Visited a supplier of dispensing equipment. Machine builders put its units into small assembly cells, and it wants a benchtop glue dispensing robot with three straight axes, about 300 a year. An operator loads a nest, presses start, and the needle lays the bead.

What they need:

- 350 x 350 mm of travel between needle and work, at 350 mm/s, with full speed reached within 15 mm so that short beads stay even.
- Needle tip down to 10 mm above the work surface. Nests with parts up to 90 mm tall must pass below it. Lifting speed is 150 mm/s.
- Steps of 0.02 mm or finer. Position must repeat within 0.05 mm.
- Nest and parts weigh up to 10 kg and bolt down with M3 screws on a 40 mm grid.
- Builders add up to 3 kg of their own tooling beside the glue equipment.
- The machine and its own moving parts stay inside a bay 850 wide and 800 mm deep, leads and hoses apart. Mass is 65 kg at most.

What it connects to:

- Standard 300 ml plastic cartridges, 49 mm across and 216 long, with an M15 x 1.5 spout 14 to 18 long. The operator changes them by hand. Glue is pushed at up to 6 bar, and some glues carry filler.
- Luer lock needles.
- Shop air, 4 to 6 bar, in 4 mm tube.
- 220 V mains, 350 W.
- Their existing teach pendant, RS-232 on a nine-pin D-sub.

It runs two shifts in an assembly room, with glue drips and dust about. When someone hits the stop, or power fails, the head must stay up and the glue must shut off. The glue must also shut off if the air fails. Builders wire and service the machine themselves, so every terminal must be in reach.

# The design

**What has to move**

The hard requirement is full speed within 15 mm. At 350 mm/s that is 0.35² / (2 x 0.015) = 4.1 m/s². The next question is which masses see it.

If the work stands still and a gantry travels over it, the front-to-back drive pulls columns, beam, head and payload. I estimate 5 + 8 + 6.6 + 3 = 22.6 kg, or 92 N. If the table moves under a fixed bridge, that drive pulls 10 kg of nest and 1.5 kg of table and saddle: 47 N, and about 57 N with 10 N allowed for friction. The fixed bridge also needs no pair of synchronised side drives. So Y carries the table, X carries the head along the bridge, and Z lifts the head.

For the drive I compare screws and belts. A screw of 10 mm lead turns at 2,100 rpm for 350 mm/s, where a stepper has lost most of its torque. A 20-tooth pulley with a 3 mm pitch belt moves 60 mm a turn, so 400 mm/s is only 400 rpm. At 6,400 microsteps a turn, one step is 60 / 6,400 = 0.0094 mm. I take a NEMA 23 stepper of 1.2 N m holding torque and count on half of it while running: 0.6 / 0.00955 m = 63 N at the belt. Y needs 57 N. X moves about 9.6 kg and needs 39 + 10 = 49 N.

All three axes share motor size, pulley, 15 mm belt, idler and miniature rails, which keeps the builders' spares few. X and Y have two 520 mm rails and four blocks each. The blocks reach 60 mm either side of the carriage's middle, so at the ends of a 395 mm travel they stand at 257.5 of the rail's 260. Rails 40 mm shorter would just give 350, but the needle sits 25 mm left of the head's middle, and with the longer rails a field centred on the machine is still 345 mm wide.

**Holding the head up**

A belt doesn't hold a load. Slide, filled head and payload come to about 5.6 kg, or 55 N. The Z motor therefore has a power-off brake of 1 N m, which is 105 N at the belt. The motor has 63 N to lift 55 N, and Y's 10 N of friction would already make that 65; fast starts upward lean on its peak torque. A balance spring that can be set to the tooling fitted, up to the full 55 N, must be added before release, and its room and life worked out. It also keeps the head up if the belt breaks; left at 55 N without the 3 kg of tooling, it would throw the head upward with 29 N.

One rail with two blocks 78 mm apart guides Z. If all 55 N hung at the cartridge's axis, 111 mm ahead of the rail's seat, each block would take 55 x 111 / 78 = 78 N, against a static rating of about 5,600 N.

**Base and bridge**

The deck is 10 mm aluminium plate, about 504 x 619, with the rail seats milled into it. It weighs 8.4 kg. In steel it would weigh 24.5 kg and take the machine from 55 to about 71 kg, over the limit.

Columns could stand on the deck, but sideways forces rock them across their 38 mm width, and that is all the foot a deck would give. I put them outside the base, where their bolts stand 80 mm apart in height. Taken as a cantilever from its upper foot bolts, a column with half of X's 126 N peak leans about 0.03 mm at the beam. The beam ties both tops, which lowers this, but give in the joints must be measured too. The beam is a hollow section 100 high. Counting only its two upright walls, a 94 N head at mid-span bends it about 0.004 mm. Dowels from deck to sides, sides to columns and columns to beam set X square to Y.

The Y cover is a fixed aluminium roof over rails and belt. The saddle's wings dip under its skirts and rise outside them to the table, with 2 mm of clearance, so drips land on the roof. X and Z have similar covers.

**Glue path**

Air could go straight into the cartridge. At 6 bar its 1.5 mm plastic wall would carry 0.6 x 23 / 1.5 = 9 MPa for hours, and it would creep. Instead an airtight aluminium holder puts the same pressure on both sides of that wall. The holder's thinnest sealed section, 1.65 mm at the foot's seal, sees 0.6 x 26.35 / 1.65 = 9.6 MPa. Pulling the air plug shuts the line and vents the holder, and then the cap unscrews by hand.

The needle valve has a 20 mm piston. At 4 bar it lifts with about 121 N against a spring that reaches 57 N when open. Without air the spring shuts it with 50 N, while glue at 6 bar pushes the 4 mm stem up with only 7.5 N. The stem is hardened 420 because of the filler.

**How it is made at 300 a year**

Long constant sections are extruded in 6063, then sawn, drilled in jigs and milled only where guides, fits, windows or ends need it: sides, front panel, columns, beam, saddle, Z housing and covers. That lets the T-slots, screw ports and ledges come with the section. Deck, table, X carriage, Z slide, tool plate and the Z housing's caps are milled 6061. Flat covers, tray and air box are laser-cut, and valve and holder parts are mostly turned. Motors, rails, belts, drag chain, drivers, supply, switches and pneumatics are bought.

**Wiring and stopping**

Supply, drivers and motion board hang on a tray under the deck. X, Z and solenoid leads climb inside the left column, and the Z leads and air lines go on through a drag chain. Keyed couplings let base, bridge and head be wired separately. The stop button drops the two relays that feed the drivers in series and cuts both the brake's coil and the solenoid. With one relay, a welded contact would leave the motors live. The controller reads each contact back on its own, closing the first relay alone before a start, or one weld would hide behind the other. At rest the solenoid sends air above the piston, which shuts the valve.

**Assembly and service**

Cross members, front panel and sides go onto the deck, then the Y drive, saddle, cover and table. The end caps and rear panel follow, then the wired tray. The left column is bolted on, the beam goes endwise onto it, and the right column closes the bridge. Z housing, chain, tool plate with valve, holder and air box come next, and the bottom cover last. It comes off past the feet and exposes the terminals on the tray. The price is that a 55 kg machine has to be tipped for that, and it could fall on whoever wires it. Before release the tray must be changed so that its terminals can be reached with the machine on its feet. The Y motor hangs in its way to the rear, so its path out, the slack in its leads and the side that its terminals face have to be worked out.

**Check against the brief**

Four required changes aren't in the model yet: it still lacks the balance spring, an air pressure switch and a dust filter, and it still has the tray whose terminals are reached only from below.

- Travel: met, 395 x 395 mm. Front to back, the field isn't centred on the table. It runs from 107 mm ahead of the table's middle to 287 behind it, and a nest that used all of it would reach about 160 mm behind the rear panel at the end of travel. Even a 350 mm field ends 816 mm from the front. The brief keeps only the machine's own parts inside the 800 mm bay, but builders must leave room behind it for such a nest.
- Horizontal speed and 15 mm run-up: to be tested. Y needs 57 N of 63, but the friction and the running torque are assumed, and the rotor's inertia isn't counted; the sum must be redone with measured values.
- Lifting speed: geared for 200 mm/s, but short of force with the full payload until the balance spring is in; then to be tested.
- Needle height: met, 7 mm above the table at the bottom and 102 at the top.
- Step: met, 0.0094 mm. Repeat accuracy: to be tested. There are no encoders, so a lost step shows only at the next homing; unless the force margin is proven, they must be added.
- 10 kg nest on the M3 grid: met, with 98 / 4 + 98 x 90 / 156 + 98 x 25 / 112 = 103 N on the worst block when centred on the field. 3 kg of tooling: not met yet, because 10 N of friction exceeds the Z motor's 8 N of margin.
- Bay: met, 733 wide and 705 deep. The width includes the chain's bow, which swings about 22 mm past the right column.
- Mass: met, 55 kg.
- Cartridge, Luer needle and air connections: met (50 mm bore, M15 x 1.5 outlet, Luer lock, 4 mm unions); changing cartridges by hand is to be tried. The pendant's nine-pin socket is there, but the buyer must give its pinout and commands. Power: the supply can deliver 350 W, so with its losses it can draw more than the brief allows; its loads must be added up and the draw measured.
- Two-shift life with filled glue, drips and dust: to be tested, the stem seals above all. The base's fan has no dust filter; one must go over the bottom cover's slots.
- Stop, power loss and air loss: the head is held and the glue shut by design, but the drop before the brake bites and the spring's closing against the seals' drag are to be tested. Air loss shuts the glue only below about 57 N / 302 mm² = 1.9 bar, so a pressure switch that cuts the solenoid must be added. The brake holds 1.9 times the load, but if the Z belt breaks nothing else holds the head until the balance spring is in. With one stop relay welded, the other still cuts the motors' feed; that the controller then refuses the next start is to be tested. Builders must still judge the stop within their cell's guarding.
- Terminals in reach: on the tray only from below, so not met yet. Those in the front panel are reached through a slot about 40 mm high in its back, or from its ends with the caps off. The couplings in the left column sit up to 90 mm below its cap. How well a hand can work in either place is to be tested.

design.py (build123d, millimetres) builds the pieces and their assembly, and ends with product, the parts list, where each made piece names the folder of its shop programs. Its other words: bodies: what moves as one, the first standing still; joins: how the copies of a body hold; joints: a tree, each at 0 in the pose drawn; stops: copies that meet at the end of a range; loops: pins that close a linkage; couples: gears, screws, belts and cables; springs: their two ends; cables: drawn only; order: each copy with the way it comes from, and how far; show: about six seconds of the product at work; carries: the load of its use; yearly: how many are made in a year; spec: the ratings, loads, sizes and flows of such a product; drives: what moves each axis; tools: tool points with their payload; tolerances: datums, sizes and fits that matter, by piece. Part 1 of 4:

FILE: design.py
"""Benchtop glue dispensing robot: a moving table (Y) under a fixed bridge (X), with a lifting head (Z) and an air-operated needle valve."""

import math
from collections import defaultdict, namedtuple
from functools import cache

from build123d import *


# ---------------------------------------------------------------- sizes

SHEET = 1.5  # stainless end caps and plates

# Base
HALF, BASE_Z, DECK_Z = 280, 20, 133
BASE_H = DECK_Z - BASE_Z
FRONT_Y, REAR_Y, REAR_T = -287, 332, 16
SIDE_L, SIDE_Y = REAR_Y - FRONT_Y, (REAR_Y + FRONT_Y) / 2
SIDE_W, SIDE_WALL = 28, 4
LEDGE_W, LEDGE_T, SOLE_W, SOLE_T = 48, 6, 74, 8
SLOT_HEIGHTS, TOP_SLOT = (20, 100), 17
SLOT_MOUTH, SLOT_LIP, SLOT_W, SLOT_DEEP = 6.2, 2, 12, 8  # T-slot 6
PORT_HEIGHTS, PORT_IN = (40, 80), 14
DECK_HALF = HALF - SIDE_W - 0.2
ANGLE, ANGLE_T, ANGLE_L, ANGLE_YS = 30, 6, 456, (FRONT_Y, -30, 190)  # cross members
BOTTOM_HALF, BOTTOM_FRONT, BOTTOM_REAR = 274, -328, 346  # bottom cover
TRAY_T, TRAY_HALF, TRAY_FRONT, TRAY_REAR, TRAY_POST = 2, 198, -250, 240, 35  # the electrics hang under the deck on this tray
DUCT_D, LEAD_D, SENSOR_LEAD_D = 22, 16, 12  # holes for the harness, wide enough for its plugs
FOOT_D, FOOT_WEB = 38, 5.6

# Front panel, measured from its rear lower edge
KNEE, NOSE, CHIN, SLOPE, PANEL_WALL = 16, 65, 48, 29, 3
NOSE_LOW, CHIN_HIGH = 53, 44
NOSE_HIGH = BASE_H - (NOSE - KNEE) * math.tan(math.radians(SLOPE))
CAP_PORTS = [(-17, 108), (-5, 89), (-59, 73), (-5, 29), (-43, 5)]
BUTTON_XS, STOP_X, BUTTON_DOWN, PANEL_NUT_H = (60, 110, 210), 160, 25, 3
ROCKER_X, SOCKET_X, SWITCH_Z = 193, -199, 44
ROCKER_CUT, SOCKET_CUT, SOCKET_POSTS = (28.5, 22), (19.5, 11.4), 25  # rocker 31 x 25; D-sub DE-9
ROCKER_EASE, ROCKER_R, WINDOW_R, RELIEF_IN = 0.2, 0.3, 1.6, 1.1  # the rocker's cut-out is longer in a panel this thick, and its body's corners are square
MAINS_D, MAINS_Z, MAINS_HOLE = 8, 37, 12  # the rocker's sheathed cable and its own hole in the panel's back
FAN_X, INLET_X, REAR_Z = -150, 170, 76
FAN_HOLES, INLET_HOLES, INLET_CUT = 50, 40, (27.5, 32)  # fan 60; IEC 60320 C14
REAR_POCKET, REAR_WALL = (440, 84), 4

# Bridge
COLUMN_W, COLUMN_D, COLUMN_Y, TOP_Z = 38, 112, 276, 490
COLUMN_WALL, COLUMN_SKIN, BOLT_PITCH, PLUG_D, DOWEL_SLOT = 9, 5, 76, 13, 7
COLUMN_FRONT, COLUMN_OUT = COLUMN_Y - COLUMN_D / 2, HALF + COLUMN_W
BEAM_H, BEAM_Z, BEAM_WALL, BEAM_LIP = 100, 440, 5, 13
BEAM_PORTS = [(y, BEAM_Z + dz) for y in (276, 314) for dz in (-41, 41)]
WINDOW_L, WINDOW_W = 75, 61  # behind the X motor
X_COVER_L, X_COVER_H, X_COVER_D = 632, 80, 10

# The drive that all three axes share: u along the travel, v across, w up from the rails' seat
BED, SEAT_DEEP, SEAT_W, GAUGE = 10, 1, 15.1, 28
BED_BACK = SEAT_DEEP - BED
RAIL_W, RAIL_H, RAIL_PITCH = 15, 10, 40  # miniature profile rail 15
BLOCK_L, BLOCK_W, BLOCK_TOP, BLOCK_HOLES, BLOCK_AT = 42, 32, 16, (20, 25), 39
MOTOR_SIDE, MOTOR_L, MOTOR_HOLES, MOTOR_FLANGE, PILOT_D = 56.4, 56, 47.14, 5, 38.1  # NEMA 23
BRAKE_D, BRAKE_L = 56, 32  # power-off brake on the back of the Z motor
TEETH, PITCH, BELT_W, BELT_MID = 20, 3, 15, 10  # HTD 3M
PITCH_R = TEETH * PITCH / (2 * math.pi)
BELT_BACK, BELT_LAND, BELT_TIP = PITCH_R + 0.85, PITCH_R - 0.38, 8
CARRIAGE_L, CHANNEL_W, CHANNEL_TOP, PLATE_TOP, SCREW_SEAT, SHOULDER_H = 110, 23.2, 23.5, 28, 20.5, 1.5
FORK_W, FORK_H, FORK_GAP, FORK_TIP, FORK_THROAT, FORK_BACK, SHIM_T = 16, 25, 19.2, 7, 14, 24, 0.5
FORK_SLIDE, FLANGE_ROOM = 10, 1  # the fork's way in its pocket; round and under the idler's lower flange
IDLER_H, IDLER_FLANGE, BEARING_D, BEARING_H, AXLE_D, AXLE_L = 18, 21, 11, 5, 5, 24  # bearing 685
GRIP_L, GRIP_T, GRIP_LOW, GRIP_V, GRIP_SEAT, GROOVE_DEEP = 37.6, 9, 2, 3.7, 22, 1.25
CLAMP_L, CLAMP_T, CLAMP_H, CLAMP_PITCH, BELT_SQUEEZE = 34, 4, 13, 9, 0.15
GRIP_GROOVES = [PITCH * (k + 0.5) for k in range(-6, 6)]
FLAG_T, FLAG_W, FLAG_H, FLAG_L, FLAG_LOW, FLAG_SCREW_W, FLAG_PITCH = 1, 22, 9, 14, 16.3, 22, 12
SENSOR_PAST, SENSOR_EARS = 78, 21
BUFFER_D, BUFFER_H, STOP_AT, Y_STOP_AT = 10, 8, (-20, 22), (48, 20)  # v, w of the buffers, which meet a carriage end on
STOP_POSTS = {"Short": 17, "Middle": 35, "Long": 70}  # they stand each buffer 2 to 3 past the end of travel

# Y module and table
Y_MID, Y_COVER_L, Y_COVER_W, Y_COVER_TOP, Y_SKIRT, Y_COVER_T, Y_SKIRT_T = 24, 621, 120, 29, 17, 2, 2
Y_PORT = (55.8, 25.6)
Y_WALL_V, Y_WALL_T, Y_WALL_H = 48.5, 6, 12
END_BLOCK_T, END_BLOCK_W, END_BLOCK_H = 12, 104, Y_COVER_TOP - Y_COVER_T - SEAT_DEEP  # the cover rests on them
Y_WALL_L = Y_COVER_L - 2 * END_BLOCK_T - 1
COVER_GAP = 2  # between the cover and all that runs past it
SADDLE_TOP, CHEEK_TOP, CHEEK_V, CHEEK_W = Y_COVER_TOP - Y_COVER_T - COVER_GAP, Y_COVER_TOP + COVER_GAP, 67, 10
TABLE_W, TABLE_D, TABLE_T, TABLE_Y = 194, 154, 9, -20

# Head
HOUSING_W, HOUSING_D, HOUSING_WALL, HOUSING_LIP, HOUSING_Y = 100, 40, 5, 8, 206
HOUSING_LOW, HOUSING_HIGH, CAP_T = 289, 602, 6
Z_OFF = 12  # the Z belt runs to the right of the housing's middle
Z_COVER_W, Z_COVER_D, Z_CROWN = 80, 63, 5
HOOD_D, HOOD_LOW, HOOD_WALL = 60, 524.5, 3  # cover of the Z motor
X_CHEEK_L, X_CHEEK_IN, X_CHEEK_TOP = 90, 44, 44
SLIDE_W, Z_CHEEK_L, Z_CHEEK_IN, SLIDE_Z = 82, 62, 32, 485
Z_CHEEK_UP = 6  # the cheeks stand above the slide's middle, so that the lower buffer is met with the needle 4 over the table
PLATE_W, PLATE_H, PLATE_T, PLATE_Y, PLATE_LOW, PLATE_SCREW_X, PLATE_PITCH = 110, 200, 12, 128, 316, 48, 35

# Cartridge holder, for a 300 ml cartridge with an M15 x 1.5 nozzle 14 to 18 long. It is airtight, so the air bears on both sides of the cartridge's wall.
HOLDER_Y, HOLDER_Z, HOLDER_D, HOLDER_BORE, HOLDER_FLANGE = 86, 488, 56, 50, 4
HOLDER_THREAD, HOLDER_SEAT, LID_D, LID_H, LID_T, LID_TOP, GASKET_T, GASKET_SQUEEZE = 52, 13, 64, 30, 6, 238, 3, 0.5
HOLDER_L = LID_TOP - LID_T - GASKET_T + GASKET_SQUEEZE - HOLDER_FLANGE
CARTRIDGE_L, SPOUT_L, HOLDER_FLOOR, OUTLET_ROOM = 216, 16, 3, 25
SHOULDER_GLAND, FOOT_GLAND = (32, 40, 2.3), (52.7, 2.2)  # diameters and depth for the seals under the cartridge and in the tube's foot
COLLAR_W, COLLAR_T, COLLAR_FRONT, COLLAR_SCREW, COLLAR_SLIT = 64, 14, 43, 36, 2
COLLAR_Z, COUPLER_TURN = PLATE_LOW + PLATE_H - COLLAR_T, 60

# Needle valve, measured from the joint between its two bodies
VALVE_X, VALVE_Z, VALVE_SIDE, AIR_H, FLUID_H, VALVE_CAP_T = -25, 339, 28, 58, 40, 6
MOUTH_D, MOUTH_H = 20.6, 11  # lets the piston seal pass the upper port
CYLINDER_D, CYLINDER_FLOOR, PISTON_LOW, PISTON_H, STEM_D, LIFT = 20, 19, 29, 11, 4, 1
BUSH_D, BUSH_UP, BUSH_DOWN, GLAND_D, GLAND_H, FACE_GLAND = 10, 7, 5, 6.5, 2, 1.15
SPIGOT_H, BOSS_D, BOSS_H, VALVE_SPRING_D, VALVE_SPRING_WIRE = 2, 9, 11, 14, 1.5
STROKE_PITCH, STROKE_BORE, STROKE_ROOT = 0.75, 4.5, 2.6  # the stroke screw's seal is smaller than the core of its M6 thread
NOZZLE_D, NOZZLE_H, SEAT_Z, NEEDLE_Z = 16, 22, -57, -106
NOZZLE_IN, NOZZLE_FLATS, FLATS_H = 12, 14, 10  # its thread in the body and its spanner flats
AIR_PORTS, AIR_LEANS, FLUID_PORT, WEEP_Z, FEED_LEAN = [(4, 53), (-2, 23)], (0, 12), -22, 3.5, 16
G18 = (9.73, 0.907)  # G1/8

# Air box
BOX_W, BOX_D, BOX_H, BOX_Y, BOX_T, BOX_BACK_T, BOX_LIP, BOX_TAB = 74, 105, 202, 230, 1.2, 2, 9, 20
BOX_X = -COLUMN_OUT - BOX_W / 2
LAMP_Z, GAUGE_Z, REGULATOR_Z = 471, 422, 338
SOLENOID_Y, SOLENOID_Z, BOX_LEAD = 296, 385, (262, 452)

# Drag chain, 15 x 30 inside, bend radius 48
LINK, LINK_H, LINK_W, LINK_BEND, CHAIN_Y, CHAIN_PAD, CHAIN_START = 25, 19, 40, 30, 292, 1.5, -216
LOWER_LINKS, BEND_LINKS, UPPER_LINKS, ROLLING = 16, 6, 7, 4
BRACKET_W, BRACKET_T, BRACKET_FRONT, BRACKET_REAR = 60, 2, 236, 314

# Under the tray; mains keeps to the right of the supply's earth terminal
SUPPLY_XY, FILTER_XY, EARTH_XY, EARTH_BAR_XY, BOARD_XY = (100, 0), (160, 185), (112, 228), (90, 175), (-35, -190)
DRIVER_XYS = [(-145, y) for y in (170, 40, -90)]  # Y, X, Z
RELAY_XYS = [(45, y) for y in (142, 204)]  # in series; the drivers' feed passes the rear one first
EARTH_WAYS, EARTH_PITCH, EARTH_EARS = 9, 8, 82
MAINS_X, CLIP_YS, CLIP_REACH, CLIP_T = 180, (-170, -50, 70), 12, 1.2
BOARD_L, BOARD_W, BOARD_T, BOARD_HOLES, STANDOFF_H = 130, 90, 1.6, (120, 80), 8
BOARD_PLUGS = {**{name: (x, 38) for name, x in (("y driver", -47), ("x driver", -32), ("z driver", -17), ("y home", -3), ("x home", 9), ("z home", 21), ("valve", 33), ("supply", 46))},
               **{name: (x, -38) for name, x in (("pendant", -46), ("start", -20), ("home", -9), ("purge", 2), ("stop", 18), ("relay", 33.5), ("fan", 47))}, "brake": (14, -8)}

UP, DOWN, RIGHT, LEFT, BACK, FRONT = (0, 0, 1), (0, 0, -1), (1, 0, 0), (-1, 0, 0), (0, 1, 0), (0, -1, 0)
ON, UNDER = (Align.CENTER, Align.CENTER, Align.MIN), (Align.CENTER, Align.CENTER, Align.MAX)
COARSE = {3: 0.5, 4: 0.7, 5: 0.8, 6: 1}
CLEARANCE = {3: 3.4, 4: 4.5, 5: 5.5, 6: 6.6}
COUNTERBORE = {3: 6, 4: 7.5, 5: 9.5}
CLINCH_D = 4.2  # hole for a self-clinching M3 nut or standoff
DOWEL_L, DOWEL_FIT = {3: 8, 4: 10, 5: 16}, 0.02  # a dowel stands half in each piece: tight in one, free in the other


# ---------------------------------------------------------------- places, outlines and holes

def facing(point, way, across=None):
    """A place at point, with its z along way."""
    return Plane(origin=point, z_dir=way, x_dir=across or (BACK if abs(way[0]) > 0.99 else RIGHT)).location


def seen(place, point):
    return tuple(round(c, 6) for c in (place * Pos(*point)).position)


def aimed(place, way):
    return tuple(round(c, 6) + 0 for c in Vector(seen(place, way)) - place.position)


def moved(spots, way, distance):
    return [tuple(Vector(spot) + Vector(way) * distance) for spot in spots]


def grid(xs, ys, z):
    return [(x, y, z) for x in xs for y in ys]


def both(*values):
    return [way * value for value in values for way in (-1, 1)]


def outline(*corners):
    """A face through its corners; a third number is the corner's radius."""
    with BuildSketch() as face:
        Polygon(*[corner[:2] for corner in corners], align=None)
        for x, y, *radius in corners:
            if radius:
                fillet(face.vertices().sort_by_distance((x, y, 0))[0], radius[0])
    return face.sketch


def mirrored(*half):
    """The corners of an outline that is symmetric about x = 0."""
    return [*half, *[(-x, *rest) for x, *rest in reversed(half)]]


def block(xs, ys, zs, mode=Mode.ADD):
    with Locations((min(xs), min(ys), min(zs))):
        Box(abs(xs[1] - xs[0]), abs(ys[1] - ys[0]), abs(zs[1] - zs[0]), align=Align.MIN, mode=mode)


def rod(d, low, high, mode=Mode.ADD):
    with Locations((0, 0, low)):
        Cylinder(d / 2, high - low, align=ON, mode=mode)


def hexagon(flats, low, high, mode=Mode.ADD):
    extrude(Plane.XY.offset(low) * outline(*[(flats / math.sqrt(3) * math.cos(k * math.pi / 3), flats / math.sqrt(3) * math.sin(k * math.pi / 3)) for k in range(6)]), high - low, mode=mode)


def turned(*profile):
    """A piece revolved about z from its (radius, z) corners."""
    with BuildPart() as piece:
        revolve(Plane.XZ * outline(*profile), Axis.Z)
    return piece.part


# way points out of the hole; tap is (diameter, pitch, depth), seat a counterbore's (diameter, depth), lead a chamfer
Holes = namedtuple("Holes", "spots way d depth through tap seat ream lead", defaults=(True, None, None, False, 0))


def clear(m, depth, spots, way, sunk=0):
    return Holes(spots, way, CLEARANCE[m], depth, seat=(COUNTERBORE[m], sunk) if sunk else None)


def tapped(m, depth, spots, way, through=False, pitch=None):
    pitch = pitch or COARSE[m]
    return Holes(spots, way, round(m - pitch, 1), depth if through else depth + 2 * pitch, through, (m, pitch, depth))


def tight(d, spots, way, through=0):
    """Holes that hold dowels; through is the wall's thickness, if they pass it."""
    return Holes(spots, way, d - DOWEL_FIT, through or DOWEL_L[d] / 2 + 1.5, bool(through), ream=True, lead=0.3)


def free(d, spots, way, through=0):
    """Holes that slip over dowels."""
    return tight(d, spots, way, through)._replace(d=d + DOWEL_FIT)


def local(place, *holes):
    """Holes that are laid out on the machine, as the piece at that place has them."""
    back = place.inverse()
    return [h._replace(spots=[seen(back, spot) for spot in h.spots], way=aimed(back, h.way)) for h in holes]


def drill(holes):
    for h in holes:
        with Locations(*[facing(spot, h.way) for spot in h.spots]):
            for d, depth in filter(None, [(h.d, h.depth), h.tap and h.tap[::2], h.seat]):
                Cylinder(d / 2, depth, align=UNDER, mode=Mode.SUBTRACT)
            if h.lead:
                with Locations((0, 0, -h.seat[1] if h.seat else 0)):
                    Cone(h.d / 2, h.d / 2 + h.lead, h.lead, align=UNDER, mode=Mode.SUBTRACT)


# ---------------------------------------------------------------- the three axes

class Drive(namedtuple("Drive", "name home travel pose motor idler rails rail_length speed")):
    """home: mid-travel on the rails' seat, x toward the motor. pose, motor and idler lie along u, the rails at v."""

    @property
    def carriage(self):
        return self.home * Pos(self.pose, 0, 0)

    @property
    def rail_spots(self):
        count = self.rail_length // RAIL_PITCH
        return grid([RAIL_PITCH * (k - (count - 1) / 2) for k in range(count)], self.rails, 0)

    @property
    def motor_spots(self):
        return grid([self.motor + u for u in both(MOTOR_HOLES / 2)], both(MOTOR_HOLES / 2), SEAT_DEEP)

    @property
    def sensor(self):
        return (self.travel / 2 + SENSOR_PAST, GAUGE, SEAT_DEEP)

    @property
    def sensor_spots(self):
        return grid([self.sensor[0]], [GAUGE + v for v in both(SENSOR_EARS / 2)], SEAT_DEEP)

    @property
    def sensor_lead(self):
        return (self.sensor[0] - 10, GAUGE + SENSOR_EARS / 2, SEAT_DEEP)

    @property
    def block_places(self):
        return grid(both(BLOCK_AT), self.rails, 0)

    @property
    def fork_pocket(self):
        """Middle, length and width of the pocket that guides the idler's fork."""
        return self.idler - (FORK_BACK - FORK_TIP) / 2, FORK_BACK + FORK_TIP + FORK_SLIDE, FORK_W + 0.2

    def bed_holes(self):
        return [tapped(3, BED - SEAT_DEEP, self.rail_spots, UP, True), tapped(5, BED, self.motor_spots, UP, True), tapped(3, BED, self.sensor_spots, UP, True)]

    def block_spots(self, top):
        return [(u + du, v + dv, top) for u, v, _ in self.block_places for du in both(BLOCK_HOLES[0] / 2) for dv in both(BLOCK_HOLES[1] / 2)]

    def carriage_holes(self, top):
        return [clear(3, top - BLOCK_TOP, self.block_spots(top), UP, top - SCREW_SEAT), clear(3, top - SCREW_SEAT, moved(GRIP_SPOTS, UP, top - SCREW_SEAT), UP, top - GRIP_SEAT),
                free(3, GRIP_DOWEL, DOWN, top - SCREW_SEAT), tapped(3, 6, FLAG_SPOTS, RIGHT)]


CLAMP_SPOTS = grid(both(CLAMP_PITCH / 2), [BELT_LAND], BELT_MID)
GRIP_SPOTS, GRIP_DOWEL = grid(both(11), [GRIP_V], SCREW_SEAT), [(0, GRIP_V, SCREW_SEAT)]
FLAG_SPOTS = grid([CARRIAGE_L / 2], [GAUGE + v for v in both(FLAG_PITCH / 2)], FLAG_SCREW_W)
FORK_LOW, FLANGE_FLOOR = BELT_MID - FORK_H / 2, BELT_MID - IDLER_H / 2 - FLANGE_ROOM
X_SEAT = HOUSING_Y + X_CHEEK_TOP
Z_MID = SLIDE_Z - 12.5
Y = Drive("y", facing((0, Y_MID, DECK_Z - SEAT_DEEP), UP, BACK), 395, TABLE_Y - Y_MID, 250, -269, both(GAUGE), 520, 400)
X = Drive("x", facing((0, X_SEAT, BEAM_Z), FRONT, LEFT), 395, 0, 235.5, -249, both(GAUGE), 520, 400)
Z = Drive("z", facing((Z_OFF, HOUSING_Y + BED_BACK, Z_MID), FRONT, UP), 95, SLIDE_Z - Z_CHEEK_UP - Z_MID, 83, -152.5, [GAUGE], 220, 200)


def seat_outline(axis, length):
    with BuildSketch() as seats:
        with Locations(*[(0, v) for v in axis.rails]):
            RectangleRounded(length, SEAT_W, 4.5)
    return seats.sketch


def fork_outline(axis):
    middle, length, width = axis.fork_pocket
    with BuildSketch() as pocket:
        with Locations((middle, 0)):
            RectangleRounded(length, width, 3.5)
    return pocket.sketch


def flange_outline(axis):  # the idler's lower flange turns clear in this recess, wherever the fork is set
    width = IDLER_FLANGE + 2 * FLANGE_ROOM
    with BuildSketch() as recess:
        with Locations((axis.idler, 0)):
            SlotOverall(width + FORK_SLIDE, width)
    return recess.sketch


def pilot_outline(axis):
    with BuildSketch() as pilot:
        with Locations((axis.motor, 0)):
            Circle(PILOT_D / 2 + 0.05)
    return pilot.sketch


def cut_bed(axis, seat_length):
    """Rail seats, the idler's recess, the fork's pocket and the motor's pilot."""
    extrude(seat_outline(axis, seat_length), SEAT_DEEP, mode=Mode.SUBTRACT)
    extrude(Plane.XY.offset(FLANGE_FLOOR) * flange_outline(axis), SEAT_DEEP - FLANGE_FLOOR, mode=Mode.SUBTRACT)
    extrude(Plane.XY.offset(FORK_LOW) * fork_outline(axis), SEAT_DEEP - FORK_LOW, mode=Mode.SUBTRACT)
    extrude(Plane.XY.offset(BED_BACK) * pilot_outline(axis), BED, mode=Mode.SUBTRACT)
    with Locations((axis.motor, 0, BED_BACK)):
        Cone(PILOT_D / 2 + 0.35, PILOT_D / 2 + 0.05, 0.3, align=ON, mode=Mode.SUBTRACT)


FORK_HOLES = [Holes([(0, 0, FORK_H / 2)], UP, AXLE_D - 0.03, FORK_H, ream=True, lead=0.3), tapped(4, FORK_BACK - FORK_THROAT, [(-FORK_BACK, 0, 0)], LEFT, True)]


@cache
def make_idler_fork():
    with BuildPart() as fork:
        half = [(FORK_GAP / 2, -FORK_THROAT, 3.5), (FORK_GAP / 2, FORK_TIP), (FORK_H / 2, FORK_TIP), (FORK_H / 2, -FORK_BACK)]
        extrude(Plane.ZX * outline(*mirrored(*half)), FORK_W / 2, both=True)
        drill(FORK_HOLES)
    return fork.part


SEAT_R, IDLER_END = BEARING_D / 2 - 0.0075, IDLER_H / 2
IDLER_OUTSIDE = [(IDLER_FLANGE / 2, IDLER_END), (IDLER_FLANGE / 2, IDLER_END - 1), (BELT_TIP, IDLER_END - 1), (BELT_TIP, 1 - IDLER_END), (IDLER_FLANGE / 2, 1 - IDLER_END), (IDLER_FLANGE / 2, -IDLER_END)]
IDLER_SEAT = [(SEAT_R + 0.3, IDLER_END), (SEAT_R, IDLER_END - 0.3), (SEAT_R, IDLER_END - BEARING_H), (4.75, IDLER_END - BEARING_H)]


@cache
def make_idler():
    return turned(*IDLER_OUTSIDE, *[(r, -z) for r, z in IDLER_SEAT], *IDLER_SEAT[::-1])


CLAMP_IN, CLAMP_LOW, GRIP_H = BELT_BACK - BELT_SQUEEZE, BELT_MID - BELT_W / 2, SCREW_SEAT - GRIP_LOW
CLAMP_GRIP = CLAMP_IN + CLAMP_T - BELT_LAND
GRIP_PLACE = facing((0, BELT_LAND, GRIP_LOW + GRIP_H / 2), BACK, LEFT)
CLAMP_HOLES = [clear(3, CLAMP_T, moved(CLAMP_SPOTS, BACK, CLAMP_GRIP), BACK)]
GRIP_HOLES = local(GRIP_PLACE, tapped(3, 8, GRIP_SPOTS, UP), tight(3, GRIP_DOWEL, UP), tapped(3, GRIP_T, CLAMP_SPOTS, BACK, True))


@cache
def make_belt_clamp():  # a screw through each end of the belt draws it against the grip
    with BuildPart() as clamp:
        block(both(CLAMP_L / 2), (CLAMP_IN, CLAMP_IN + CLAMP_T), (CLAMP_LOW, CLAMP_LOW + CLAMP_H))
        drill(CLAMP_HOLES)
    return clamp.part


@cache
def make_belt_grip():  # six teeth of each end of the belt lie in its grooves
    with BuildPart() as grip:
        Box(GRIP_L, GRIP_H, GRIP_T, align=UNDER)
        with BuildSketch(Plane.XZ):
            with Locations(*[(u, 1 - GROOVE_DEEP / 2) for u in GRIP_GROOVES]):
                SlotOverall(2 + GROOVE_DEEP, 2, rotation=90)
        extrude(amount=GRIP_H, both=True, mode=Mode.SUBTRACT)
        drill(GRIP_HOLES)
    return grip.part


def angle_outline(across, high, t):
    """A bend of one thickness' radius, its heel at the origin."""
    return outline((0, 0, 2 * t), (across, 0), (across, t), (t, t, t), (t, high), (0, high))


@cache
def make_home_flag():
    with BuildPart() as flag:
        extrude(Plane.XZ * angle_outline(FLAG_L, FLAG_H, FLAG_T), FLAG_W / 2, both=True)
        drill([clear(3, FLAG_T, grid([FLAG_T], both(FLAG_PITCH / 2), FLAG_SCREW_W - FLAG_LOW), RIGHT)])
    return flag.part


# ---------------------------------------------------------------- base

def along_side(x, offsets, z):
    return grid(both(x), [SIDE_Y + y for y in offsets], z)


def handed(hand, spots):
    return [spot for spot in spots if spot[0] * hand > 0]


DECK_UNDER = DECK_Z - BED
LEDGE_SPOTS = along_side(242, both(56, 168, 280), DECK_UNDER)
FOOT_SPOTS = along_side(226, both(250), BASE_Z)
SOLE_SPOTS = along_side(236, [0, *both(215)], BASE_Z)
CHIN_SPOTS = grid(both(50, 150), [FRONT_Y - CHIN / 2], BASE_Z)
ANGLE_SPOTS = grid(both(75, 190), [y + 20 for y in ANGLE_YS], DECK_UNDER)
PANEL_SPOTS = [(x, FRONT_Y, BASE_Z + CAP_PORTS[1][1]) for x in both(40, 135, 215)]
REAR_SPOTS = [(x, REAR_Y, BASE_Z + h) for x in both(HALF - PORT_IN) for h in PORT_HEIGHTS]
SIDE_EARTHS, DECK_EARTH = grid(both(HALF - SIDE_W), [150], 80), (110, 250, DECK_UNDER)  # each anodised wall of the base has its own earth screw
FRONT_EARTH, REAR_EARTH = (150, FRONT_Y, BASE_Z + CAP_PORTS[3][1]), (236, REAR_Y, REAR_Z)
LEDGE_DOWELS = along_side(242, [224], DECK_UNDER)  # dowels from deck to side, side to column and column to beam set X square to Y
COLUMN_DOWELS = [(x, COLUMN_Y + y, BASE_Z + h) for x in both(HALF) for y, h in zip(both(30), PORT_HEIGHTS)]
TRAY_SPOTS = grid(both(TRAY_HALF - 8), [TRAY_FRONT + 15, 20, TRAY_REAR - 8], DECK_UNDER)
DUCT = (COLUMN_Y, BASE_Z + 60)  # the harness passes here from the base into the left column


def side_place(hand):
    return facing((hand * HALF, SIDE_Y, BASE_Z), FRONT)


def side_section(hand):
    ledge, inner, wall = BASE_H - BED, SIDE_WALL - SIDE_W, SIDE_WALL
    low, high, behind = *PORT_HEIGHTS, -SLOT_DEEP - 3
    slot = mirrored((SLOT_MOUTH / 2, 1), (SLOT_MOUTH / 2, -SLOT_LIP), (SLOT_W / 2, -SLOT_LIP), (SLOT_W / 2, -SLOT_DEEP, 1))
    with BuildSketch() as section:
        add(outline((0, 0, 1), (0, BASE_H, 1.5), (-SIDE_W, BASE_H), (-SIDE_W, ledge), (-LEDGE_W, ledge), (-LEDGE_W, ledge - LEDGE_T), (-SIDE_W, ledge - LEDGE_T, 2), (-SIDE_W, SOLE_T, 2), (-SOLE_W, SOLE_T), (-SOLE_W, 0)))
        with Locations(*[Location((0, h), -90) for h in SLOT_HEIGHTS], (-TOP_SLOT, BASE_H)):
            add(outline(*slot), mode=Mode.SUBTRACT)
        add(outline((inner, SOLE_T, 1), (behind, SOLE_T, 1), (behind, low - 11), (-wall, low - 11, 1), (-wall, low - 4, 1), (inner, low - 4, 1)), mode=Mode.SUBTRACT)
        add(outline((inner, low + 4, 1), (-wall, low + 4, 1), (-wall, high - 4, 1), (inner, high - 4, 1)), mode=Mode.SUBTRACT)
        add(outline((inner, high + 4, 1), (-wall, high + 4, 1), (-wall, high + 11, 1), (behind, high + 11), (behind, ledge - 1, 1), (inner, ledge - 1, 1)), mode=Mode.SUBTRACT)
        with Locations(*[(-PORT_IN, h) for h in PORT_HEIGHTS]):
            Circle(2.1, mode=Mode.SUBTRACT)
        if hand < 0:
            mirror(about=Plane.YZ, mode=Mode.REPLACE)
    return section.sketch


def side_holes(hand):
    ledge = handed(hand, LEDGE_SPOTS)
    return local(side_place(hand), Holes([(x, y, BASE_Z) for x, y, _ in ledge], DOWN, 9, SOLE_T), clear(4, LEDGE_T, ledge, UP),
                 tapped(6, SOLE_T, handed(hand, FOOT_SPOTS), DOWN, True), tapped(4, SOLE_T, handed(hand, SOLE_SPOTS), DOWN, True), tapped(5, 11, handed(hand, REAR_SPOTS), BACK),
                 tight(4, handed(hand, LEDGE_DOWELS), UP, LEDGE_T), tight(5, handed(hand, COLUMN_DOWELS), (hand, 0, 0)),
                 tapped(4, SIDE_WALL, handed(hand, SIDE_EARTHS), (-hand, 0, 0), True), *[Holes([(-HALF, *DUCT)], LEFT, DUCT_D + 2, SIDE_W)] * (hand < 0))


def side(hand):
    with BuildPart() as piece:
        extrude(side_section(hand), SIDE_L / 2, both=True)
        drill(side_holes(hand))
    return piece.part


def make_left_side():
    return side(-1)


def make_right_side():
    return side(1)


PANEL_PLACE, CHIN_Y = Pos(0, FRONT_Y, BASE_Z), FRONT_Y - CHIN
SLOPE_WAY = (0, -math.sin(math.radians(SLOPE)), math.cos(math.radians(SLOPE)))
CAP_SPOTS = [(x, FRONT_Y + y, BASE_Z + h) for x in both(HALF) for y, h in CAP_PORTS]
POST_SPOTS = grid([SOCKET_X + x for x in both(SOCKET_POSTS / 2)], [CHIN_Y], SWITCH_Z)
MAINS_SPOT = (ROCKER_X, FRONT_Y, MAINS_Z)


def on_slope(x):
    return (x, FRONT_Y - KNEE - BUTTON_DOWN * SLOPE_WAY[2], DECK_Z + BUTTON_DOWN * SLOPE_WAY[1])


PANEL_HOLES = local(PANEL_PLACE, *[Holes(moved(map(on_slope, xs), SLOPE_WAY, 1), SLOPE_WAY, d, PANEL_WALL + 2) for xs, d in ((BUTTON_XS, 19.2), ([STOP_X], 16.2))],
                    tapped(3, 8, handed(1, CAP_SPOTS), RIGHT), tapped(3, 8, handed(-1, CAP_SPOTS), LEFT), tapped(4, 6, CHIN_SPOTS, DOWN, True),
                    tapped(4, 9.5, [*PANEL_SPOTS, FRONT_EARTH], BACK, True), tapped(3, PANEL_WALL, POST_SPOTS, FRONT, True), Holes([MAINS_SPOT], BACK, MAINS_HOLE, PANEL_WALL))


def panel_outline():
    return outline((0, 0), (0, BASE_H), (-KNEE, BASE_H, 6), (-NOSE, NOSE_HIGH, 10), (-NOSE, NOSE_LOW, 9), (-CHIN, CHIN_HIGH, 3), (-CHIN, 0, 1))


def panel_section():
    with BuildSketch() as section:
        add(panel_outline())
        add(offset(panel_outline(), -PANEL_WALL, mode=Mode.PRIVATE), mode=Mode.SUBTRACT)
        add(outline((-1, 1), (-1, 6), (1 - CHIN, 6), (1 - CHIN, 1)))
        with Locations(*CAP_PORTS):
            Circle(4.5)
        add(outline((1, 33), (1, 85), (-3.2, 85), (-3.2, 33)), mode=Mode.SUBTRACT)
    return section.sketch


def panel_windows():  # the cutter runs out past each corner of the rocker's window, under its rim
    length, width = ROCKER_CUT[0] + ROCKER_EASE, ROCKER_CUT[1]
    with BuildSketch() as windows:
        with Locations((ROCKER_X, SWITCH_Z - BASE_Z)):
            Rectangle(length, width)
            with GridLocations(length - 2 * RELIEF_IN, width - 2 * RELIEF_IN, 2, 2):
                Circle(WINDOW_R)
        fillet(windows.edges().filter_by(GeomType.LINE).vertices(), WINDOW_R)
        with Locations((SOCKET_X, SWITCH_Z - BASE_Z)):
            RectangleRounded(*SOCKET_CUT, WINDOW_R)
    return windows.sketch


def make_front_panel():
    with BuildPart() as panel:
        extrude(Plane.YZ * panel_section(), HALF, both=True)
        extrude(Plane.XZ.offset(CHIN) * panel_windows(), -PANEL_WALL, mode=Mode.SUBTRACT)
        drill(PANEL_HOLES)
    return panel.part


def pierced(face, spots, d):
    with BuildSketch() as blank:
        add(face)
        with Locations(*[spot[:2] for spot in spots]):
            Circle(d / 2, mode=Mode.SUBTRACT)
    return blank.sketch


def flat_piece(face, thickness):
    with BuildPart() as piece:
        extrude(face, thickness)
    return piece.part


def plate(length, width, radius=2):
    with BuildSketch() as face:
        RectangleRounded(length, width, radius)
    return face.sketch


@cache
def make_front_cap():
    return flat_piece(pierced(panel_outline(), CAP_PORTS, CLEARANCE[3]), SHEET)


REAR_PLACE = facing((0, REAR_Y, BASE_Z + BASE_H / 2), FRONT)
FAN_SPOTS = [(FAN_X + x, REAR_Y + REAR_T - REAR_WALL, REAR_Z + z) for x in both(FAN_HOLES / 2) for z in both(FAN_HOLES / 2)]
INLET_SPOTS = [(INLET_X + x, REAR_Y + REAR_T - REAR_WALL, REAR_Z) for x in both(INLET_HOLES / 2)]
REAR_HOLES = local(REAR_PLACE, clear(5, REAR_T, REAR_SPOTS, FRONT), clear(4, REAR_WALL, FAN_SPOTS, FRONT), tapped(3, REAR_WALL, INLET_SPOTS, FRONT, True), tapped(4, 7.2, [REAR_EARTH], FRONT))


def rear_windows():
    with BuildSketch() as windows:
        height = REAR_Z - BASE_Z - BASE_H / 2
        with Locations((INLET_X, height)):
            RectangleRounded(*INLET_CUT, 2.1)
        for k in range(-2, 3):
            with Locations((FAN_X, height + 10 * k)):
                SlotOverall(54 - 5 * k * k, 6)
    return windows.sketch


def make_rear_panel():
    with BuildPart() as panel:
        Box(2 * HALF, BASE_H, REAR_T, align=UNDER)
        extrude(plate(*REAR_POCKET, 9), REAR_WALL - REAR_T, mode=Mode.SUBTRACT)
        extrude(rear_windows(), -REAR_T, mode=Mode.SUBTRACT)
        drill(REAR_HOLES)
    return panel.part


def angle_place(y):
    return Pos(0, y, DECK_UNDER)


ANGLE_HOLES = local(angle_place(FRONT_Y), clear(4, ANGLE_T, [spot for spot in ANGLE_SPOTS if spot[1] < FRONT_Y + ANGLE], UP), clear(4, ANGLE_T, PANEL_SPOTS, FRONT))


def angle_section():
    return outline((0, 0), (ANGLE, 0), (ANGLE, -ANGLE_T), (ANGLE_T, -ANGLE_T), (ANGLE_T, -ANGLE), (0, -ANGLE))


@cache
def make_cross_member():
    with BuildPart() as member:
        extrude(Plane.YZ * angle_section(), ANGLE_L / 2, both=True)
        drill(ANGLE_HOLES)
    return member.part


WALL_SPOTS = grid(both(80, 240), both(Y_WALL_V), SEAT_DEEP)
END_U = Y_COVER_L / 2
END_SPOTS = grid(both(END_U - 6.5), both(20, 36), SEAT_DEEP)
DECK_U, Y_SEAT_L = (FRONT_Y - Y_MID, REAR_Y - Y_MID - 0.3), 552
DECK_HOLES = [*Y.bed_holes(), Holes([Y.sensor_lead], UP, SENSOR_LEAD_D, BED, lead=0.5), clear(3, BED, WALL_SPOTS, UP), tapped(4, BED, END_SPOTS, UP, True),
              *local(Y.home, tapped(4, 7.1, [*LEDGE_SPOTS, *ANGLE_SPOTS, *TRAY_SPOTS, DECK_EARTH], DOWN)._replace(depth=8.2), free(4, LEDGE_DOWELS, DOWN))]


def make_deck():
    with BuildPart() as deck:
        block(DECK_U, both(DECK_HALF), (BED_BACK, SEAT_DEEP))
        cut_bed(Y, Y_SEAT_L)
        drill(DECK_HOLES)
    return deck.part


TRAY_Z = DECK_UNDER - TRAY_POST - TRAY_T


def about(middle, xs, ys):
    return grid([middle[0] + x for x in xs], [middle[1] + y for y in ys], TRAY_Z)


def on_tray(middle):
    """The place of a unit that hangs under the tray."""
    return facing((*middle, TRAY_Z), DOWN)


SUPPLY_SPOTS = about(SUPPLY_XY, both(25), both(75))
EAR_SPOTS = [*[spot for middle in DRIVER_XYS for spot in about(middle, [0], both(56))], *about(FILTER_XY, [0], both(37)), *[spot for middle in RELAY_XYS for spot in about(middle, [0], both(25))], *about(EARTH_BAR_XY, [0], both(EARTH_EARS / 2))]
CLIP_SPOTS = grid([MAINS_X + CLIP_REACH], CLIP_YS, TRAY_Z)
STUD_SPOTS = [*EAR_SPOTS, *CLIP_SPOTS, (*EARTH_XY, TRAY_Z)]
BOARD_SPOTS = about(BOARD_XY, both(BOARD_HOLES[0] / 2), both(BOARD_HOLES[1] / 2))
TRAY_PLACE, BOTTOM_PLACE, BOTTOM_EARTH = Pos(0, 0, TRAY_Z), Pos(0, 0, BASE_Z - SHEET), (60, 290, BASE_Z)
TRAY_HOLES = local(TRAY_PLACE, Holes(STUD_SPOTS, DOWN, 4, TRAY_T), Holes(BOARD_SPOTS, DOWN, CLINCH_D, TRAY_T))  # for self-clinching studs and standoffs
BOTTOM_HOLES = local(BOTTOM_PLACE, Holes([BOTTOM_EARTH], UP, 4, SHEET))


def tray_blank():
    return pierced(Pos(0, (TRAY_FRONT + TRAY_REAR) / 2) * plate(2 * TRAY_HALF, TRAY_REAR - TRAY_FRONT, 5), TRAY_SPOTS + SUPPLY_SPOTS, CLEARANCE[4])


def make_tray():  # it goes in between the sides' soles, and is wired from below in the open base
    with BuildPart() as tray:
        extrude(tray_blank(), TRAY_T)
        drill(TRAY_HOLES)
    return tray.part


def bottom_blank():
    with BuildSketch() as blank:
        with Locations((0, (BOTTOM_FRONT + BOTTOM_REAR) / 2)):
            RectangleRounded(2 * BOTTOM_HALF, BOTTOM_REAR - BOTTOM_FRONT, 5)
        for spots, d in ((SOLE_SPOTS + CHIN_SPOTS, CLEARANCE[4]), (FOOT_SPOTS, FOOT_D + 2)):  # it comes off past the feet
            with Locations(*[spot[:2] for spot in spots]):
                Circle(d / 2, mode=Mode.SUBTRACT)
        with Locations((100, -200)):  # the cooling air comes in here
            with GridLocations(12, 1, 12, 1):
                SlotOverall(70, 5, rotation=90, mode=Mode.SUBTRACT)
    return blank.sketch


def make_bottom_cover():  # it carries nothing but its earth lead
    with BuildPart() as cover:
        extrude(bottom_blank(), SHEET)
        drill(BOTTOM_HOLES)
    return cover.part


def make_motion_board():
    return flat_piece(pierced(plate(BOARD_L, BOARD_W), grid(both(BOARD_HOLES[0] / 2), both(BOARD_HOLES[1] / 2), 0), 3.2), BOARD_T)


# ---------------------------------------------------------------- Y module

Y_WALL_HOLES = [tapped(3, 7.5, [(u, 0, 0) for u, v, _ in WALL_SPOTS if v > 0], DOWN)]


@cache
def make_y_wall():
    with BuildPart() as wall:
        Box(Y_WALL_L, Y_WALL_T, Y_WALL_H, align=ON)
        drill(Y_WALL_HOLES)
    return wall.part


END_PLACES = [Y.home * Rot(0, 0, turn) * Pos(END_U, 0, SEAT_DEEP) for turn in (0, 180)]
END_LOW_SPOTS, END_HIGH_SPOTS = grid([0], both(46), 6.5), grid([0], both(Y_PORT[0]), Y_PORT[1] - SEAT_DEEP)
END_SUNK, END_TOP_SUNK = 4.5, 8
END_STOP_SPOTS = grid([0], both(Y_STOP_AT[0]), Y_STOP_AT[1] - SEAT_DEEP)
END_BLOCK_HOLES = [clear(4, END_BLOCK_H, [(u - END_U, v, END_BLOCK_H) for u, v, _ in END_SPOTS if u > 0], UP, END_TOP_SUNK), tapped(4, END_BLOCK_T, END_LOW_SPOTS + END_STOP_SPOTS, RIGHT, True),
                   clear(4, END_BLOCK_T, [(0, 0, BELT_MID - SEAT_DEEP)], RIGHT, END_SUNK)]


@cache
def make_end_block():
    with BuildPart() as end:
        block((-END_BLOCK_T, 0), both(END_BLOCK_W / 2), (0, END_BLOCK_H))
        drill(END_BLOCK_HOLES)
    return end.part


@cache
def make_end_plate():
    face = outline(*mirrored((Y_COVER_W / 2, 0, 1), (Y_COVER_W / 2, Y_COVER_TOP - SEAT_DEEP + 0.5, 3)))
    for spots, m in ((END_LOW_SPOTS, 4), (END_HIGH_SPOTS, 3)):
        face = pierced(face, [spot[1:] for spot in spots], CLEARANCE[m])
    return flat_piece(face, SHEET)


Y_COVER_HOLES = [tapped(3, 8, grid([way[0] * END_U], both(Y_PORT[0]), Y_PORT[1]), way) for way in (LEFT, RIGHT)]


def y_cover_section():
    edge, under = Y_COVER_W / 2, Y_COVER_TOP - Y_COVER_T
    with BuildSketch() as section:
        add(outline(*mirrored((edge, Y_COVER_TOP, 2), (edge, Y_SKIRT), (edge - Y_SKIRT_T, Y_SKIRT), (edge - Y_SKIRT_T, under))))
        with Locations(*[(v, Y_PORT[1]) for v in both(Y_PORT[0])]):
            Circle(3.1)
    return section.sketch


def make_y_cover():
    with BuildPart() as cover:
        extrude(Plane.YZ * y_cover_section(), END_U, both=True)
        drill(Y_COVER_HOLES)
    return cover.part


TABLE_SPOTS, TABLE_DOWELS = grid(both(30), both(CHEEK_V), CHEEK_TOP), grid([0], both(CHEEK_V), CHEEK_TOP)
SADDLE_HOLES = [*Y.carriage_holes(SADDLE_TOP), tapped(4, 9, TABLE_SPOTS, UP), tight(4, TABLE_DOWELS, UP)]


def saddle_section(stock=0):
    """The wings dip between the module's walls and the cover's skirts; stock is left on the pads and cheeks for the mill."""
    pad, shoulder, leg, dip = BLOCK_TOP - stock, GAUGE + BLOCK_W / 2 + 0.1, Y_COVER_W / 2 - Y_SKIRT_T - COVER_GAP, Y_SKIRT - COVER_GAP
    inner, outer = CHEEK_V - CHEEK_W / 2, CHEEK_V + CHEEK_W / 2
    return outline(*mirrored((CHANNEL_W / 2, SCREW_SEAT, 1), (CHANNEL_W / 2, pad), (shoulder, pad), (shoulder, 14.5), (53, 14.5), (53, 4.5), (outer, 4.5, 1), (outer, CHEEK_TOP + stock),
                             (inner, CHEEK_TOP + stock), (inner, dip, 1), (leg, dip, 1), (leg, 20.5), (50.5, 20.5), (50.5, SADDLE_TOP)))


def make_saddle():
    with BuildPart() as saddle:
        extrude(Plane.YZ * saddle_section(), CARRIAGE_L / 2, both=True)
        drill(SADDLE_HOLES)
    return saddle.part


TABLE_SUNK = 4.5
TABLE_HOLES = [clear(4, TABLE_T, [(u, v, TABLE_T) for u, v, _ in TABLE_SPOTS], UP, TABLE_SUNK), tapped(3, TABLE_T, grid(both(20, 60), [0, *both(40, 80)], TABLE_T), UP, True),
               tapped(5, TABLE_T, grid(both(68), both(30), TABLE_T), UP, True), free(4, moved(TABLE_DOWELS, DOWN, CHEEK_TOP), DOWN)]


def make_table():
    with BuildPart() as table:
        extrude(plate(TABLE_D, TABLE_W, 4), TABLE_T)
        drill(TABLE_HOLES)
    return table.part


# ---------------------------------------------------------------- bridge

COLUMN_H = TOP_Z - BASE_Z
FOOT_BOLTS = [(x, COLUMN_Y + y, BASE_Z + h) for x in both(HALF) for y in both(BOLT_PITCH / 2) for h in SLOT_HEIGHTS]
BEAM_BOLTS = [(x, y, z) for x in both(HALF) for y, z in BEAM_PORTS]
BEAM_DOWELS = [(x, X_SEAT + 4, BEAM_Z + z) for x in both(HALF) for z in both(44.5)]
X_TENSION = (HALF, X_SEAT - BELT_MID, BEAM_Z)
X_STOP_SPOTS = [seen(X.home, (u, *STOP_AT)) for u in both(HALF)]
X_COVER_SPOTS = [(x, COLUMN_FRONT, BEAM_Z + z) for x in both(310) for z in both(15)]
COLUMN_CAP_SPOTS = grid(both(HALF + 24), [COLUMN_Y + y for y in both(COLUMN_D / 2 - COLUMN_WALL / 2)], TOP_Z)
BOX_LIP_SPOTS = [(-COLUMN_OUT, BOX_Y - 4.5, z) for z in (394, 474)]
BOX_BACK_SPOTS = [(-COLUMN_OUT, 250, 305), (-COLUMN_OUT, 305, 305), (-COLUMN_OUT, 295, 462)]
SOLENOID_SPOTS = [(-COLUMN_OUT, SOLENOID_Y - 9, SOLENOID_Z + z) for z in both(8)]
BEAM_LEADS = [(-HALF, 302, BEAM_Z), (-HALF, CHAIN_Y + 3, 476), (-HALF, X_SEAT - 8, BEAM_Z - GAUGE)]  # X motor, chain, X sensor


def column_place(hand):
    return Pos(hand * HALF, COLUMN_Y, BASE_Z)


def column_section(hand):
    with BuildSketch() as section:
        with Locations((hand * COLUMN_W / 2, 0)):
            RectangleRounded(COLUMN_W, COLUMN_D, 1.5)
        with Locations((hand * (COLUMN_W + COLUMN_WALL - COLUMN_SKIN) / 2, 0)):
            RectangleRounded(COLUMN_W - COLUMN_WALL - COLUMN_SKIN, COLUMN_D - 2 * COLUMN_WALL, 2, mode=Mode.SUBTRACT)
        with Locations(*[(0, y) for y in both(BOLT_PITCH / 2)]):
            Rectangle(5, 4, mode=Mode.SUBTRACT)
        with Locations((hand * COLUMN_W, 26)):
            Rectangle(2, 3, mode=Mode.SUBTRACT)
    return section.sketch


def plug_spots(hand):
    return [(hand * COLUMN_OUT, y, z) for _, y, z in handed(hand, FOOT_BOLTS + BEAM_BOLTS + [X_TENSION])]


def dowel_pairs(hand):
    return [handed(hand, spots) for spots in (COLUMN_DOWELS, BEAM_DOWELS)]


def dowel_slots(hand):  # the lower dowel of each pair stands in a slot that points at the upper one
    with BuildSketch(Plane.YZ) as slots:
        for (_, y, z), (_, upper_y, upper_z) in dowel_pairs(hand):
            with Locations((y - COLUMN_Y, z - BASE_Z)):
                SlotOverall(DOWEL_SLOT, 5 + DOWEL_FIT, rotation=math.degrees(math.atan2(upper_z - z, upper_y - y)))
    return slots.sketch


def column_holes(hand):
    out, inward = (hand, 0, 0), (-hand, 0, 0)
    holes = [Holes(plug_spots(hand), out, PLUG_D, COLUMN_SKIN), clear(6, COLUMN_WALL, handed(hand, FOOT_BOLTS + BEAM_BOLTS), inward),
             tapped(4, 7.2, handed(hand, X_COVER_SPOTS), FRONT)._replace(depth=8.2), tapped(3, 8, handed(hand, COLUMN_CAP_SPOTS), UP), tapped(4, 7.2, handed(hand, X_STOP_SPOTS), inward),
             free(5, [upper for _, upper in dowel_pairs(hand)], inward, COLUMN_WALL)]
    if hand > 0:
        return local(column_place(hand), *holes, clear(4, COLUMN_WALL, [X_TENSION], inward))
    return local(column_place(hand), *holes, Holes([(-HALF, *DUCT)], inward, DUCT_D, COLUMN_WALL), Holes(BEAM_LEADS[:2], inward, LEAD_D, COLUMN_WALL), Holes(BEAM_LEADS[2:], inward, SENSOR_LEAD_D, COLUMN_WALL, lead=0.5),
                 Holes([(-COLUMN_OUT, *BOX_LEAD)], out, 19, COLUMN_SKIN), tapped(3, 7, BOX_LIP_SPOTS, out), tapped(4, COLUMN_SKIN, BOX_BACK_SPOTS, out, True),
                 tapped(3, COLUMN_SKIN, SOLENOID_SPOTS, out, True))


def column(hand):
    with BuildPart() as piece:
        extrude(column_section(hand), COLUMN_H)
        extrude(dowel_slots(hand), COLUMN_WALL, dir=(hand, 0, 0), mode=Mode.SUBTRACT)
        drill(column_holes(hand))
    return piece.part


def make_left_column():
    return column(-1)


def make_right_column():
    return column(1)

@cache
def make_column_cap():
    return flat_piece(pierced(plate(COLUMN_W, COLUMN_D), local(Pos(HALF + COLUMN_W / 2, COLUMN_Y, 0), clear(3, 0, handed(1, COLUMN_CAP_SPOTS), UP))[0].spots, CLEARANCE[3]), SHEET)


BEAM_BACK, CHAIN_Z = X_SEAT - REAR_Y, TOP_Z + CHAIN_PAD
CHAIN_FOOT_SPOTS, CHAIN_LEAD = grid([CHAIN_START - 40], [CHAIN_Y + y for y in both(4.5)], CHAIN_Z), (CHAIN_START - 24, CHAIN_Y + 3, CHAIN_Z)
HATCH_L, HATCH_W = 88, 84
HATCH_MID = HALF - HATCH_L / 2
HATCH_SPOTS = grid([HATCH_MID + u for u in both(37)], both(36), BEAM_BACK)
BEAM_HOLES = [*X.bed_holes(), tapped(3, BEAM_WALL, HATCH_SPOTS, DOWN, True),
              *local(X.home, tapped(6, 13, handed(1, BEAM_BOLTS), RIGHT), tapped(6, 13, handed(-1, BEAM_BOLTS), LEFT), tight(5, handed(1, BEAM_DOWELS), RIGHT), tight(5, handed(-1, BEAM_DOWELS), LEFT),
                     tapped(4, BEAM_WALL + CHAIN_PAD, CHAIN_FOOT_SPOTS, UP, True), Holes([CHAIN_LEAD], UP, LEAD_D, BEAM_WALL + CHAIN_PAD))]


def beam_section():
    edge, inner, ports = BEAM_H / 2, BEAM_H / 2 - BEAM_WALL, [(BEAM_Z - z, X_SEAT - y) for y, z in BEAM_PORTS]
    with BuildSketch() as section:
        add(outline(*mirrored((inner, SEAT_DEEP), (inner, BEAM_LIP), (edge, BEAM_LIP, 1), (edge, BEAM_BACK, 1.5))))
        add(outline(*mirrored((inner, BED_BACK, 2), (inner, BEAM_BACK + BEAM_WALL, 2))), mode=Mode.SUBTRACT)
        with Locations((-edge, X_SEAT - CHAIN_Y)):  # the chain lies on this pad
            Rectangle(2 * CHAIN_PAD, LINK_W + 4)
        with Locations(*ports):
            RectangleRounded(13, 13, 2)
            Circle(2.5, mode=Mode.SUBTRACT)
    return section.sketch


def hatch_outline():
    return outline((HALF + 10, -WINDOW_W / 2), (HALF + 10, WINDOW_W / 2), (HALF - WINDOW_L, WINDOW_W / 2, 5.5), (HALF - WINDOW_L, -WINDOW_W / 2, 5.5))


def make_beam():
    with BuildPart() as beam:
        extrude(Plane.YZ * beam_section(), HALF, both=True)
        cut_bed(X, 2 * HALF + 30)
        extrude(Plane.XY.offset(BEAM_BACK) * hatch_outline(), BEAM_WALL, mode=Mode.SUBTRACT)
        drill(BEAM_HOLES)
    return beam.part


def make_motor_hatch():
    return flat_piece(pierced(plate(HATCH_L, HATCH_W), moved(HATCH_SPOTS, LEFT, HATCH_MID), CLEARANCE[3]), SHEET)


X_COVER_PLACE = facing((0, COLUMN_FRONT, BEAM_Z), FRONT, LEFT)
X_COVER_HOLES = local(X_COVER_PLACE, clear(4, X_COVER_D, moved(X_COVER_SPOTS, FRONT, X_COVER_D), FRONT))


def x_cover_section():
    edge, face = X_COVER_H / 2, X_COVER_D
    return outline(*mirrored((edge - 14, face, 40), (edge, face - 5, 2), (edge, 0), (edge - 2.5, 0), (edge - 2.5, face - 6.7), (edge - 14.5, face - 2.5, 20), (19, face - 2.5), (19, 0), (11, 0), (11, face - 2.5, 1)))


def make_x_cover():
    with BuildPart() as cover:
        extrude(Plane.YZ * x_cover_section(), X_COVER_L / 2, both=True)
        drill(X_COVER_HOLES)
    return cover.part


X_CHEEK_SPOTS, X_CHEEK_DOWELS = [grid(us, both((X_CHEEK_IN + CARRIAGE_L / 2) / 2), X_CHEEK_TOP) for us in (both(37), [-20])]
X_CARRIAGE_HOLES = [*X.carriage_holes(PLATE_TOP), tapped(5, 9, X_CHEEK_SPOTS, UP), tight(4, X_CHEEK_DOWELS, UP)]
SHOULDER_V, SHOULDER_LOW = GAUGE + BLOCK_W / 2, BLOCK_TOP - SHOULDER_H  # the X carriage and the Z slide lie against their blocks' reference faces


def channel_ends():
    with BuildSketch(Plane.XY.offset(SCREW_SEAT)) as ends:
        with Locations(*[(u, 0) for u in both(GRIP_L / 2 + CARRIAGE_L / 4)]):
            RectangleRounded(CARRIAGE_L / 2, CHANNEL_W, 5.5)
    return ends.sketch


def cut_channel():
    """The belt, the pulley and the idler pass under a carriage here; its grip hangs from the pad in the middle."""
    block(both(CARRIAGE_L), both(CHANNEL_W / 2), (BLOCK_TOP, SCREW_SEAT), Mode.SUBTRACT)
    extrude(channel_ends(), CHANNEL_TOP - SCREW_SEAT, mode=Mode.SUBTRACT)


def make_x_carriage():
    with BuildPart() as carriage:
        block(both(CARRIAGE_L / 2), both(CARRIAGE_L / 2), (BLOCK_TOP, PLATE_TOP))
        block(both(CARRIAGE_L / 2), (-SHOULDER_V, -CARRIAGE_L / 2), (SHOULDER_LOW, BLOCK_TOP))
        for way in (-1, 1):
            block(both(X_CHEEK_L / 2), (way * X_CHEEK_IN, way * CARRIAGE_L / 2), (PLATE_TOP, X_CHEEK_TOP))
        cut_channel()
        drill(X_CARRIAGE_HOLES)
    return carriage.part


# ---------------------------------------------------------------- Z axis

def on_head(xs, depths, z):
    """Spots on the head, their depths measured forward from the housing's back."""
    return grid(xs, [HOUSING_Y - depth for depth in depths], z)


def housing_ports(z):
    return on_head(both(44), [5], z) + on_head(both(46), [HOUSING_D - HOUSING_LIP / 2], z)


def cover_ports(z):
    return on_head(both(30), [Z_COVER_D - 6], z)


def hood_ports(z):
    return on_head(both(45), [-6, 5 - HOOD_D], z)


HOUSING_U, HOUSING_SUNK, CAP_TOP = (HOUSING_LOW - Z_MID, HOUSING_HIGH - Z_MID), 5.5, HOUSING_HIGH + CAP_T
HOUSING_SPOTS = moved([seen(X.carriage, spot) for spot in X_CHEEK_SPOTS], FRONT, BED)
HOUSING_DOWELS = [seen(X.carriage, spot) for spot in X_CHEEK_DOWELS]
Z_TENSION = (Z_OFF, HOUSING_Y + BED_BACK - BELT_MID, HOUSING_LOW)
Z_STOP_LOW, Z_STOP_HIGH = [seen(Z.home, (u, *STOP_AT)) for u in HOUSING_U]
HOUSING_HOLES = [*Z.bed_holes(), Holes([Z.sensor_lead], UP, SENSOR_LEAD_D, BED, lead=0.5),
                 *local(Z.home, clear(5, BED, HOUSING_SPOTS, FRONT, HOUSING_SUNK), free(4, HOUSING_DOWELS, BACK, BED), tapped(4, 7.5, housing_ports(HOUSING_HIGH), UP), tapped(4, 7.5, housing_ports(HOUSING_LOW), DOWN))]


def housing_section():
    edge, top = HOUSING_W / 2, BED_BACK + HOUSING_D
    with BuildSketch() as section:
        with Locations((Z_OFF, 0)):
            add(outline(*mirrored((edge - HOUSING_WALL, SEAT_DEEP), (edge - HOUSING_WALL, top - HOUSING_LIP), (edge - HOUSING_LIP, top - HOUSING_LIP), (edge - HOUSING_LIP, top), (edge, top, 1.5), (edge, BED_BACK, 1))))
        with Locations(*[(Z_OFF + v, top - 10) for v in both(edge)]):
            Rectangle(1.6, 2, mode=Mode.SUBTRACT)
    return section.sketch


def make_z_housing():
    with BuildPart() as housing:
        extrude(Plane.YZ.offset(HOUSING_U[0]) * housing_section(), HOUSING_HIGH - HOUSING_LOW)
        cut_bed(Z, 400)
        drill(HOUSING_HOLES)
    return housing.part


def head_place(z):
    return Pos(0, HOUSING_Y, z)


def crown(depth):
    """The Z cover's crowned face, that far ahead of the housing's back."""
    radius = (Z_COVER_W ** 2 / 4 + Z_CROWN ** 2) / (2 * Z_CROWN)
    with BuildSketch() as disc:
        with Locations((0, radius - Z_COVER_D)):
            Circle(radius - (Z_COVER_D - depth))
    return disc.sketch


Z_COVER_HOLES = local(head_place(HOUSING_LOW), tapped(3, 7.5, cover_ports(HOUSING_HIGH), UP), tapped(3, 7.5, cover_ports(HOUSING_LOW), DOWN))
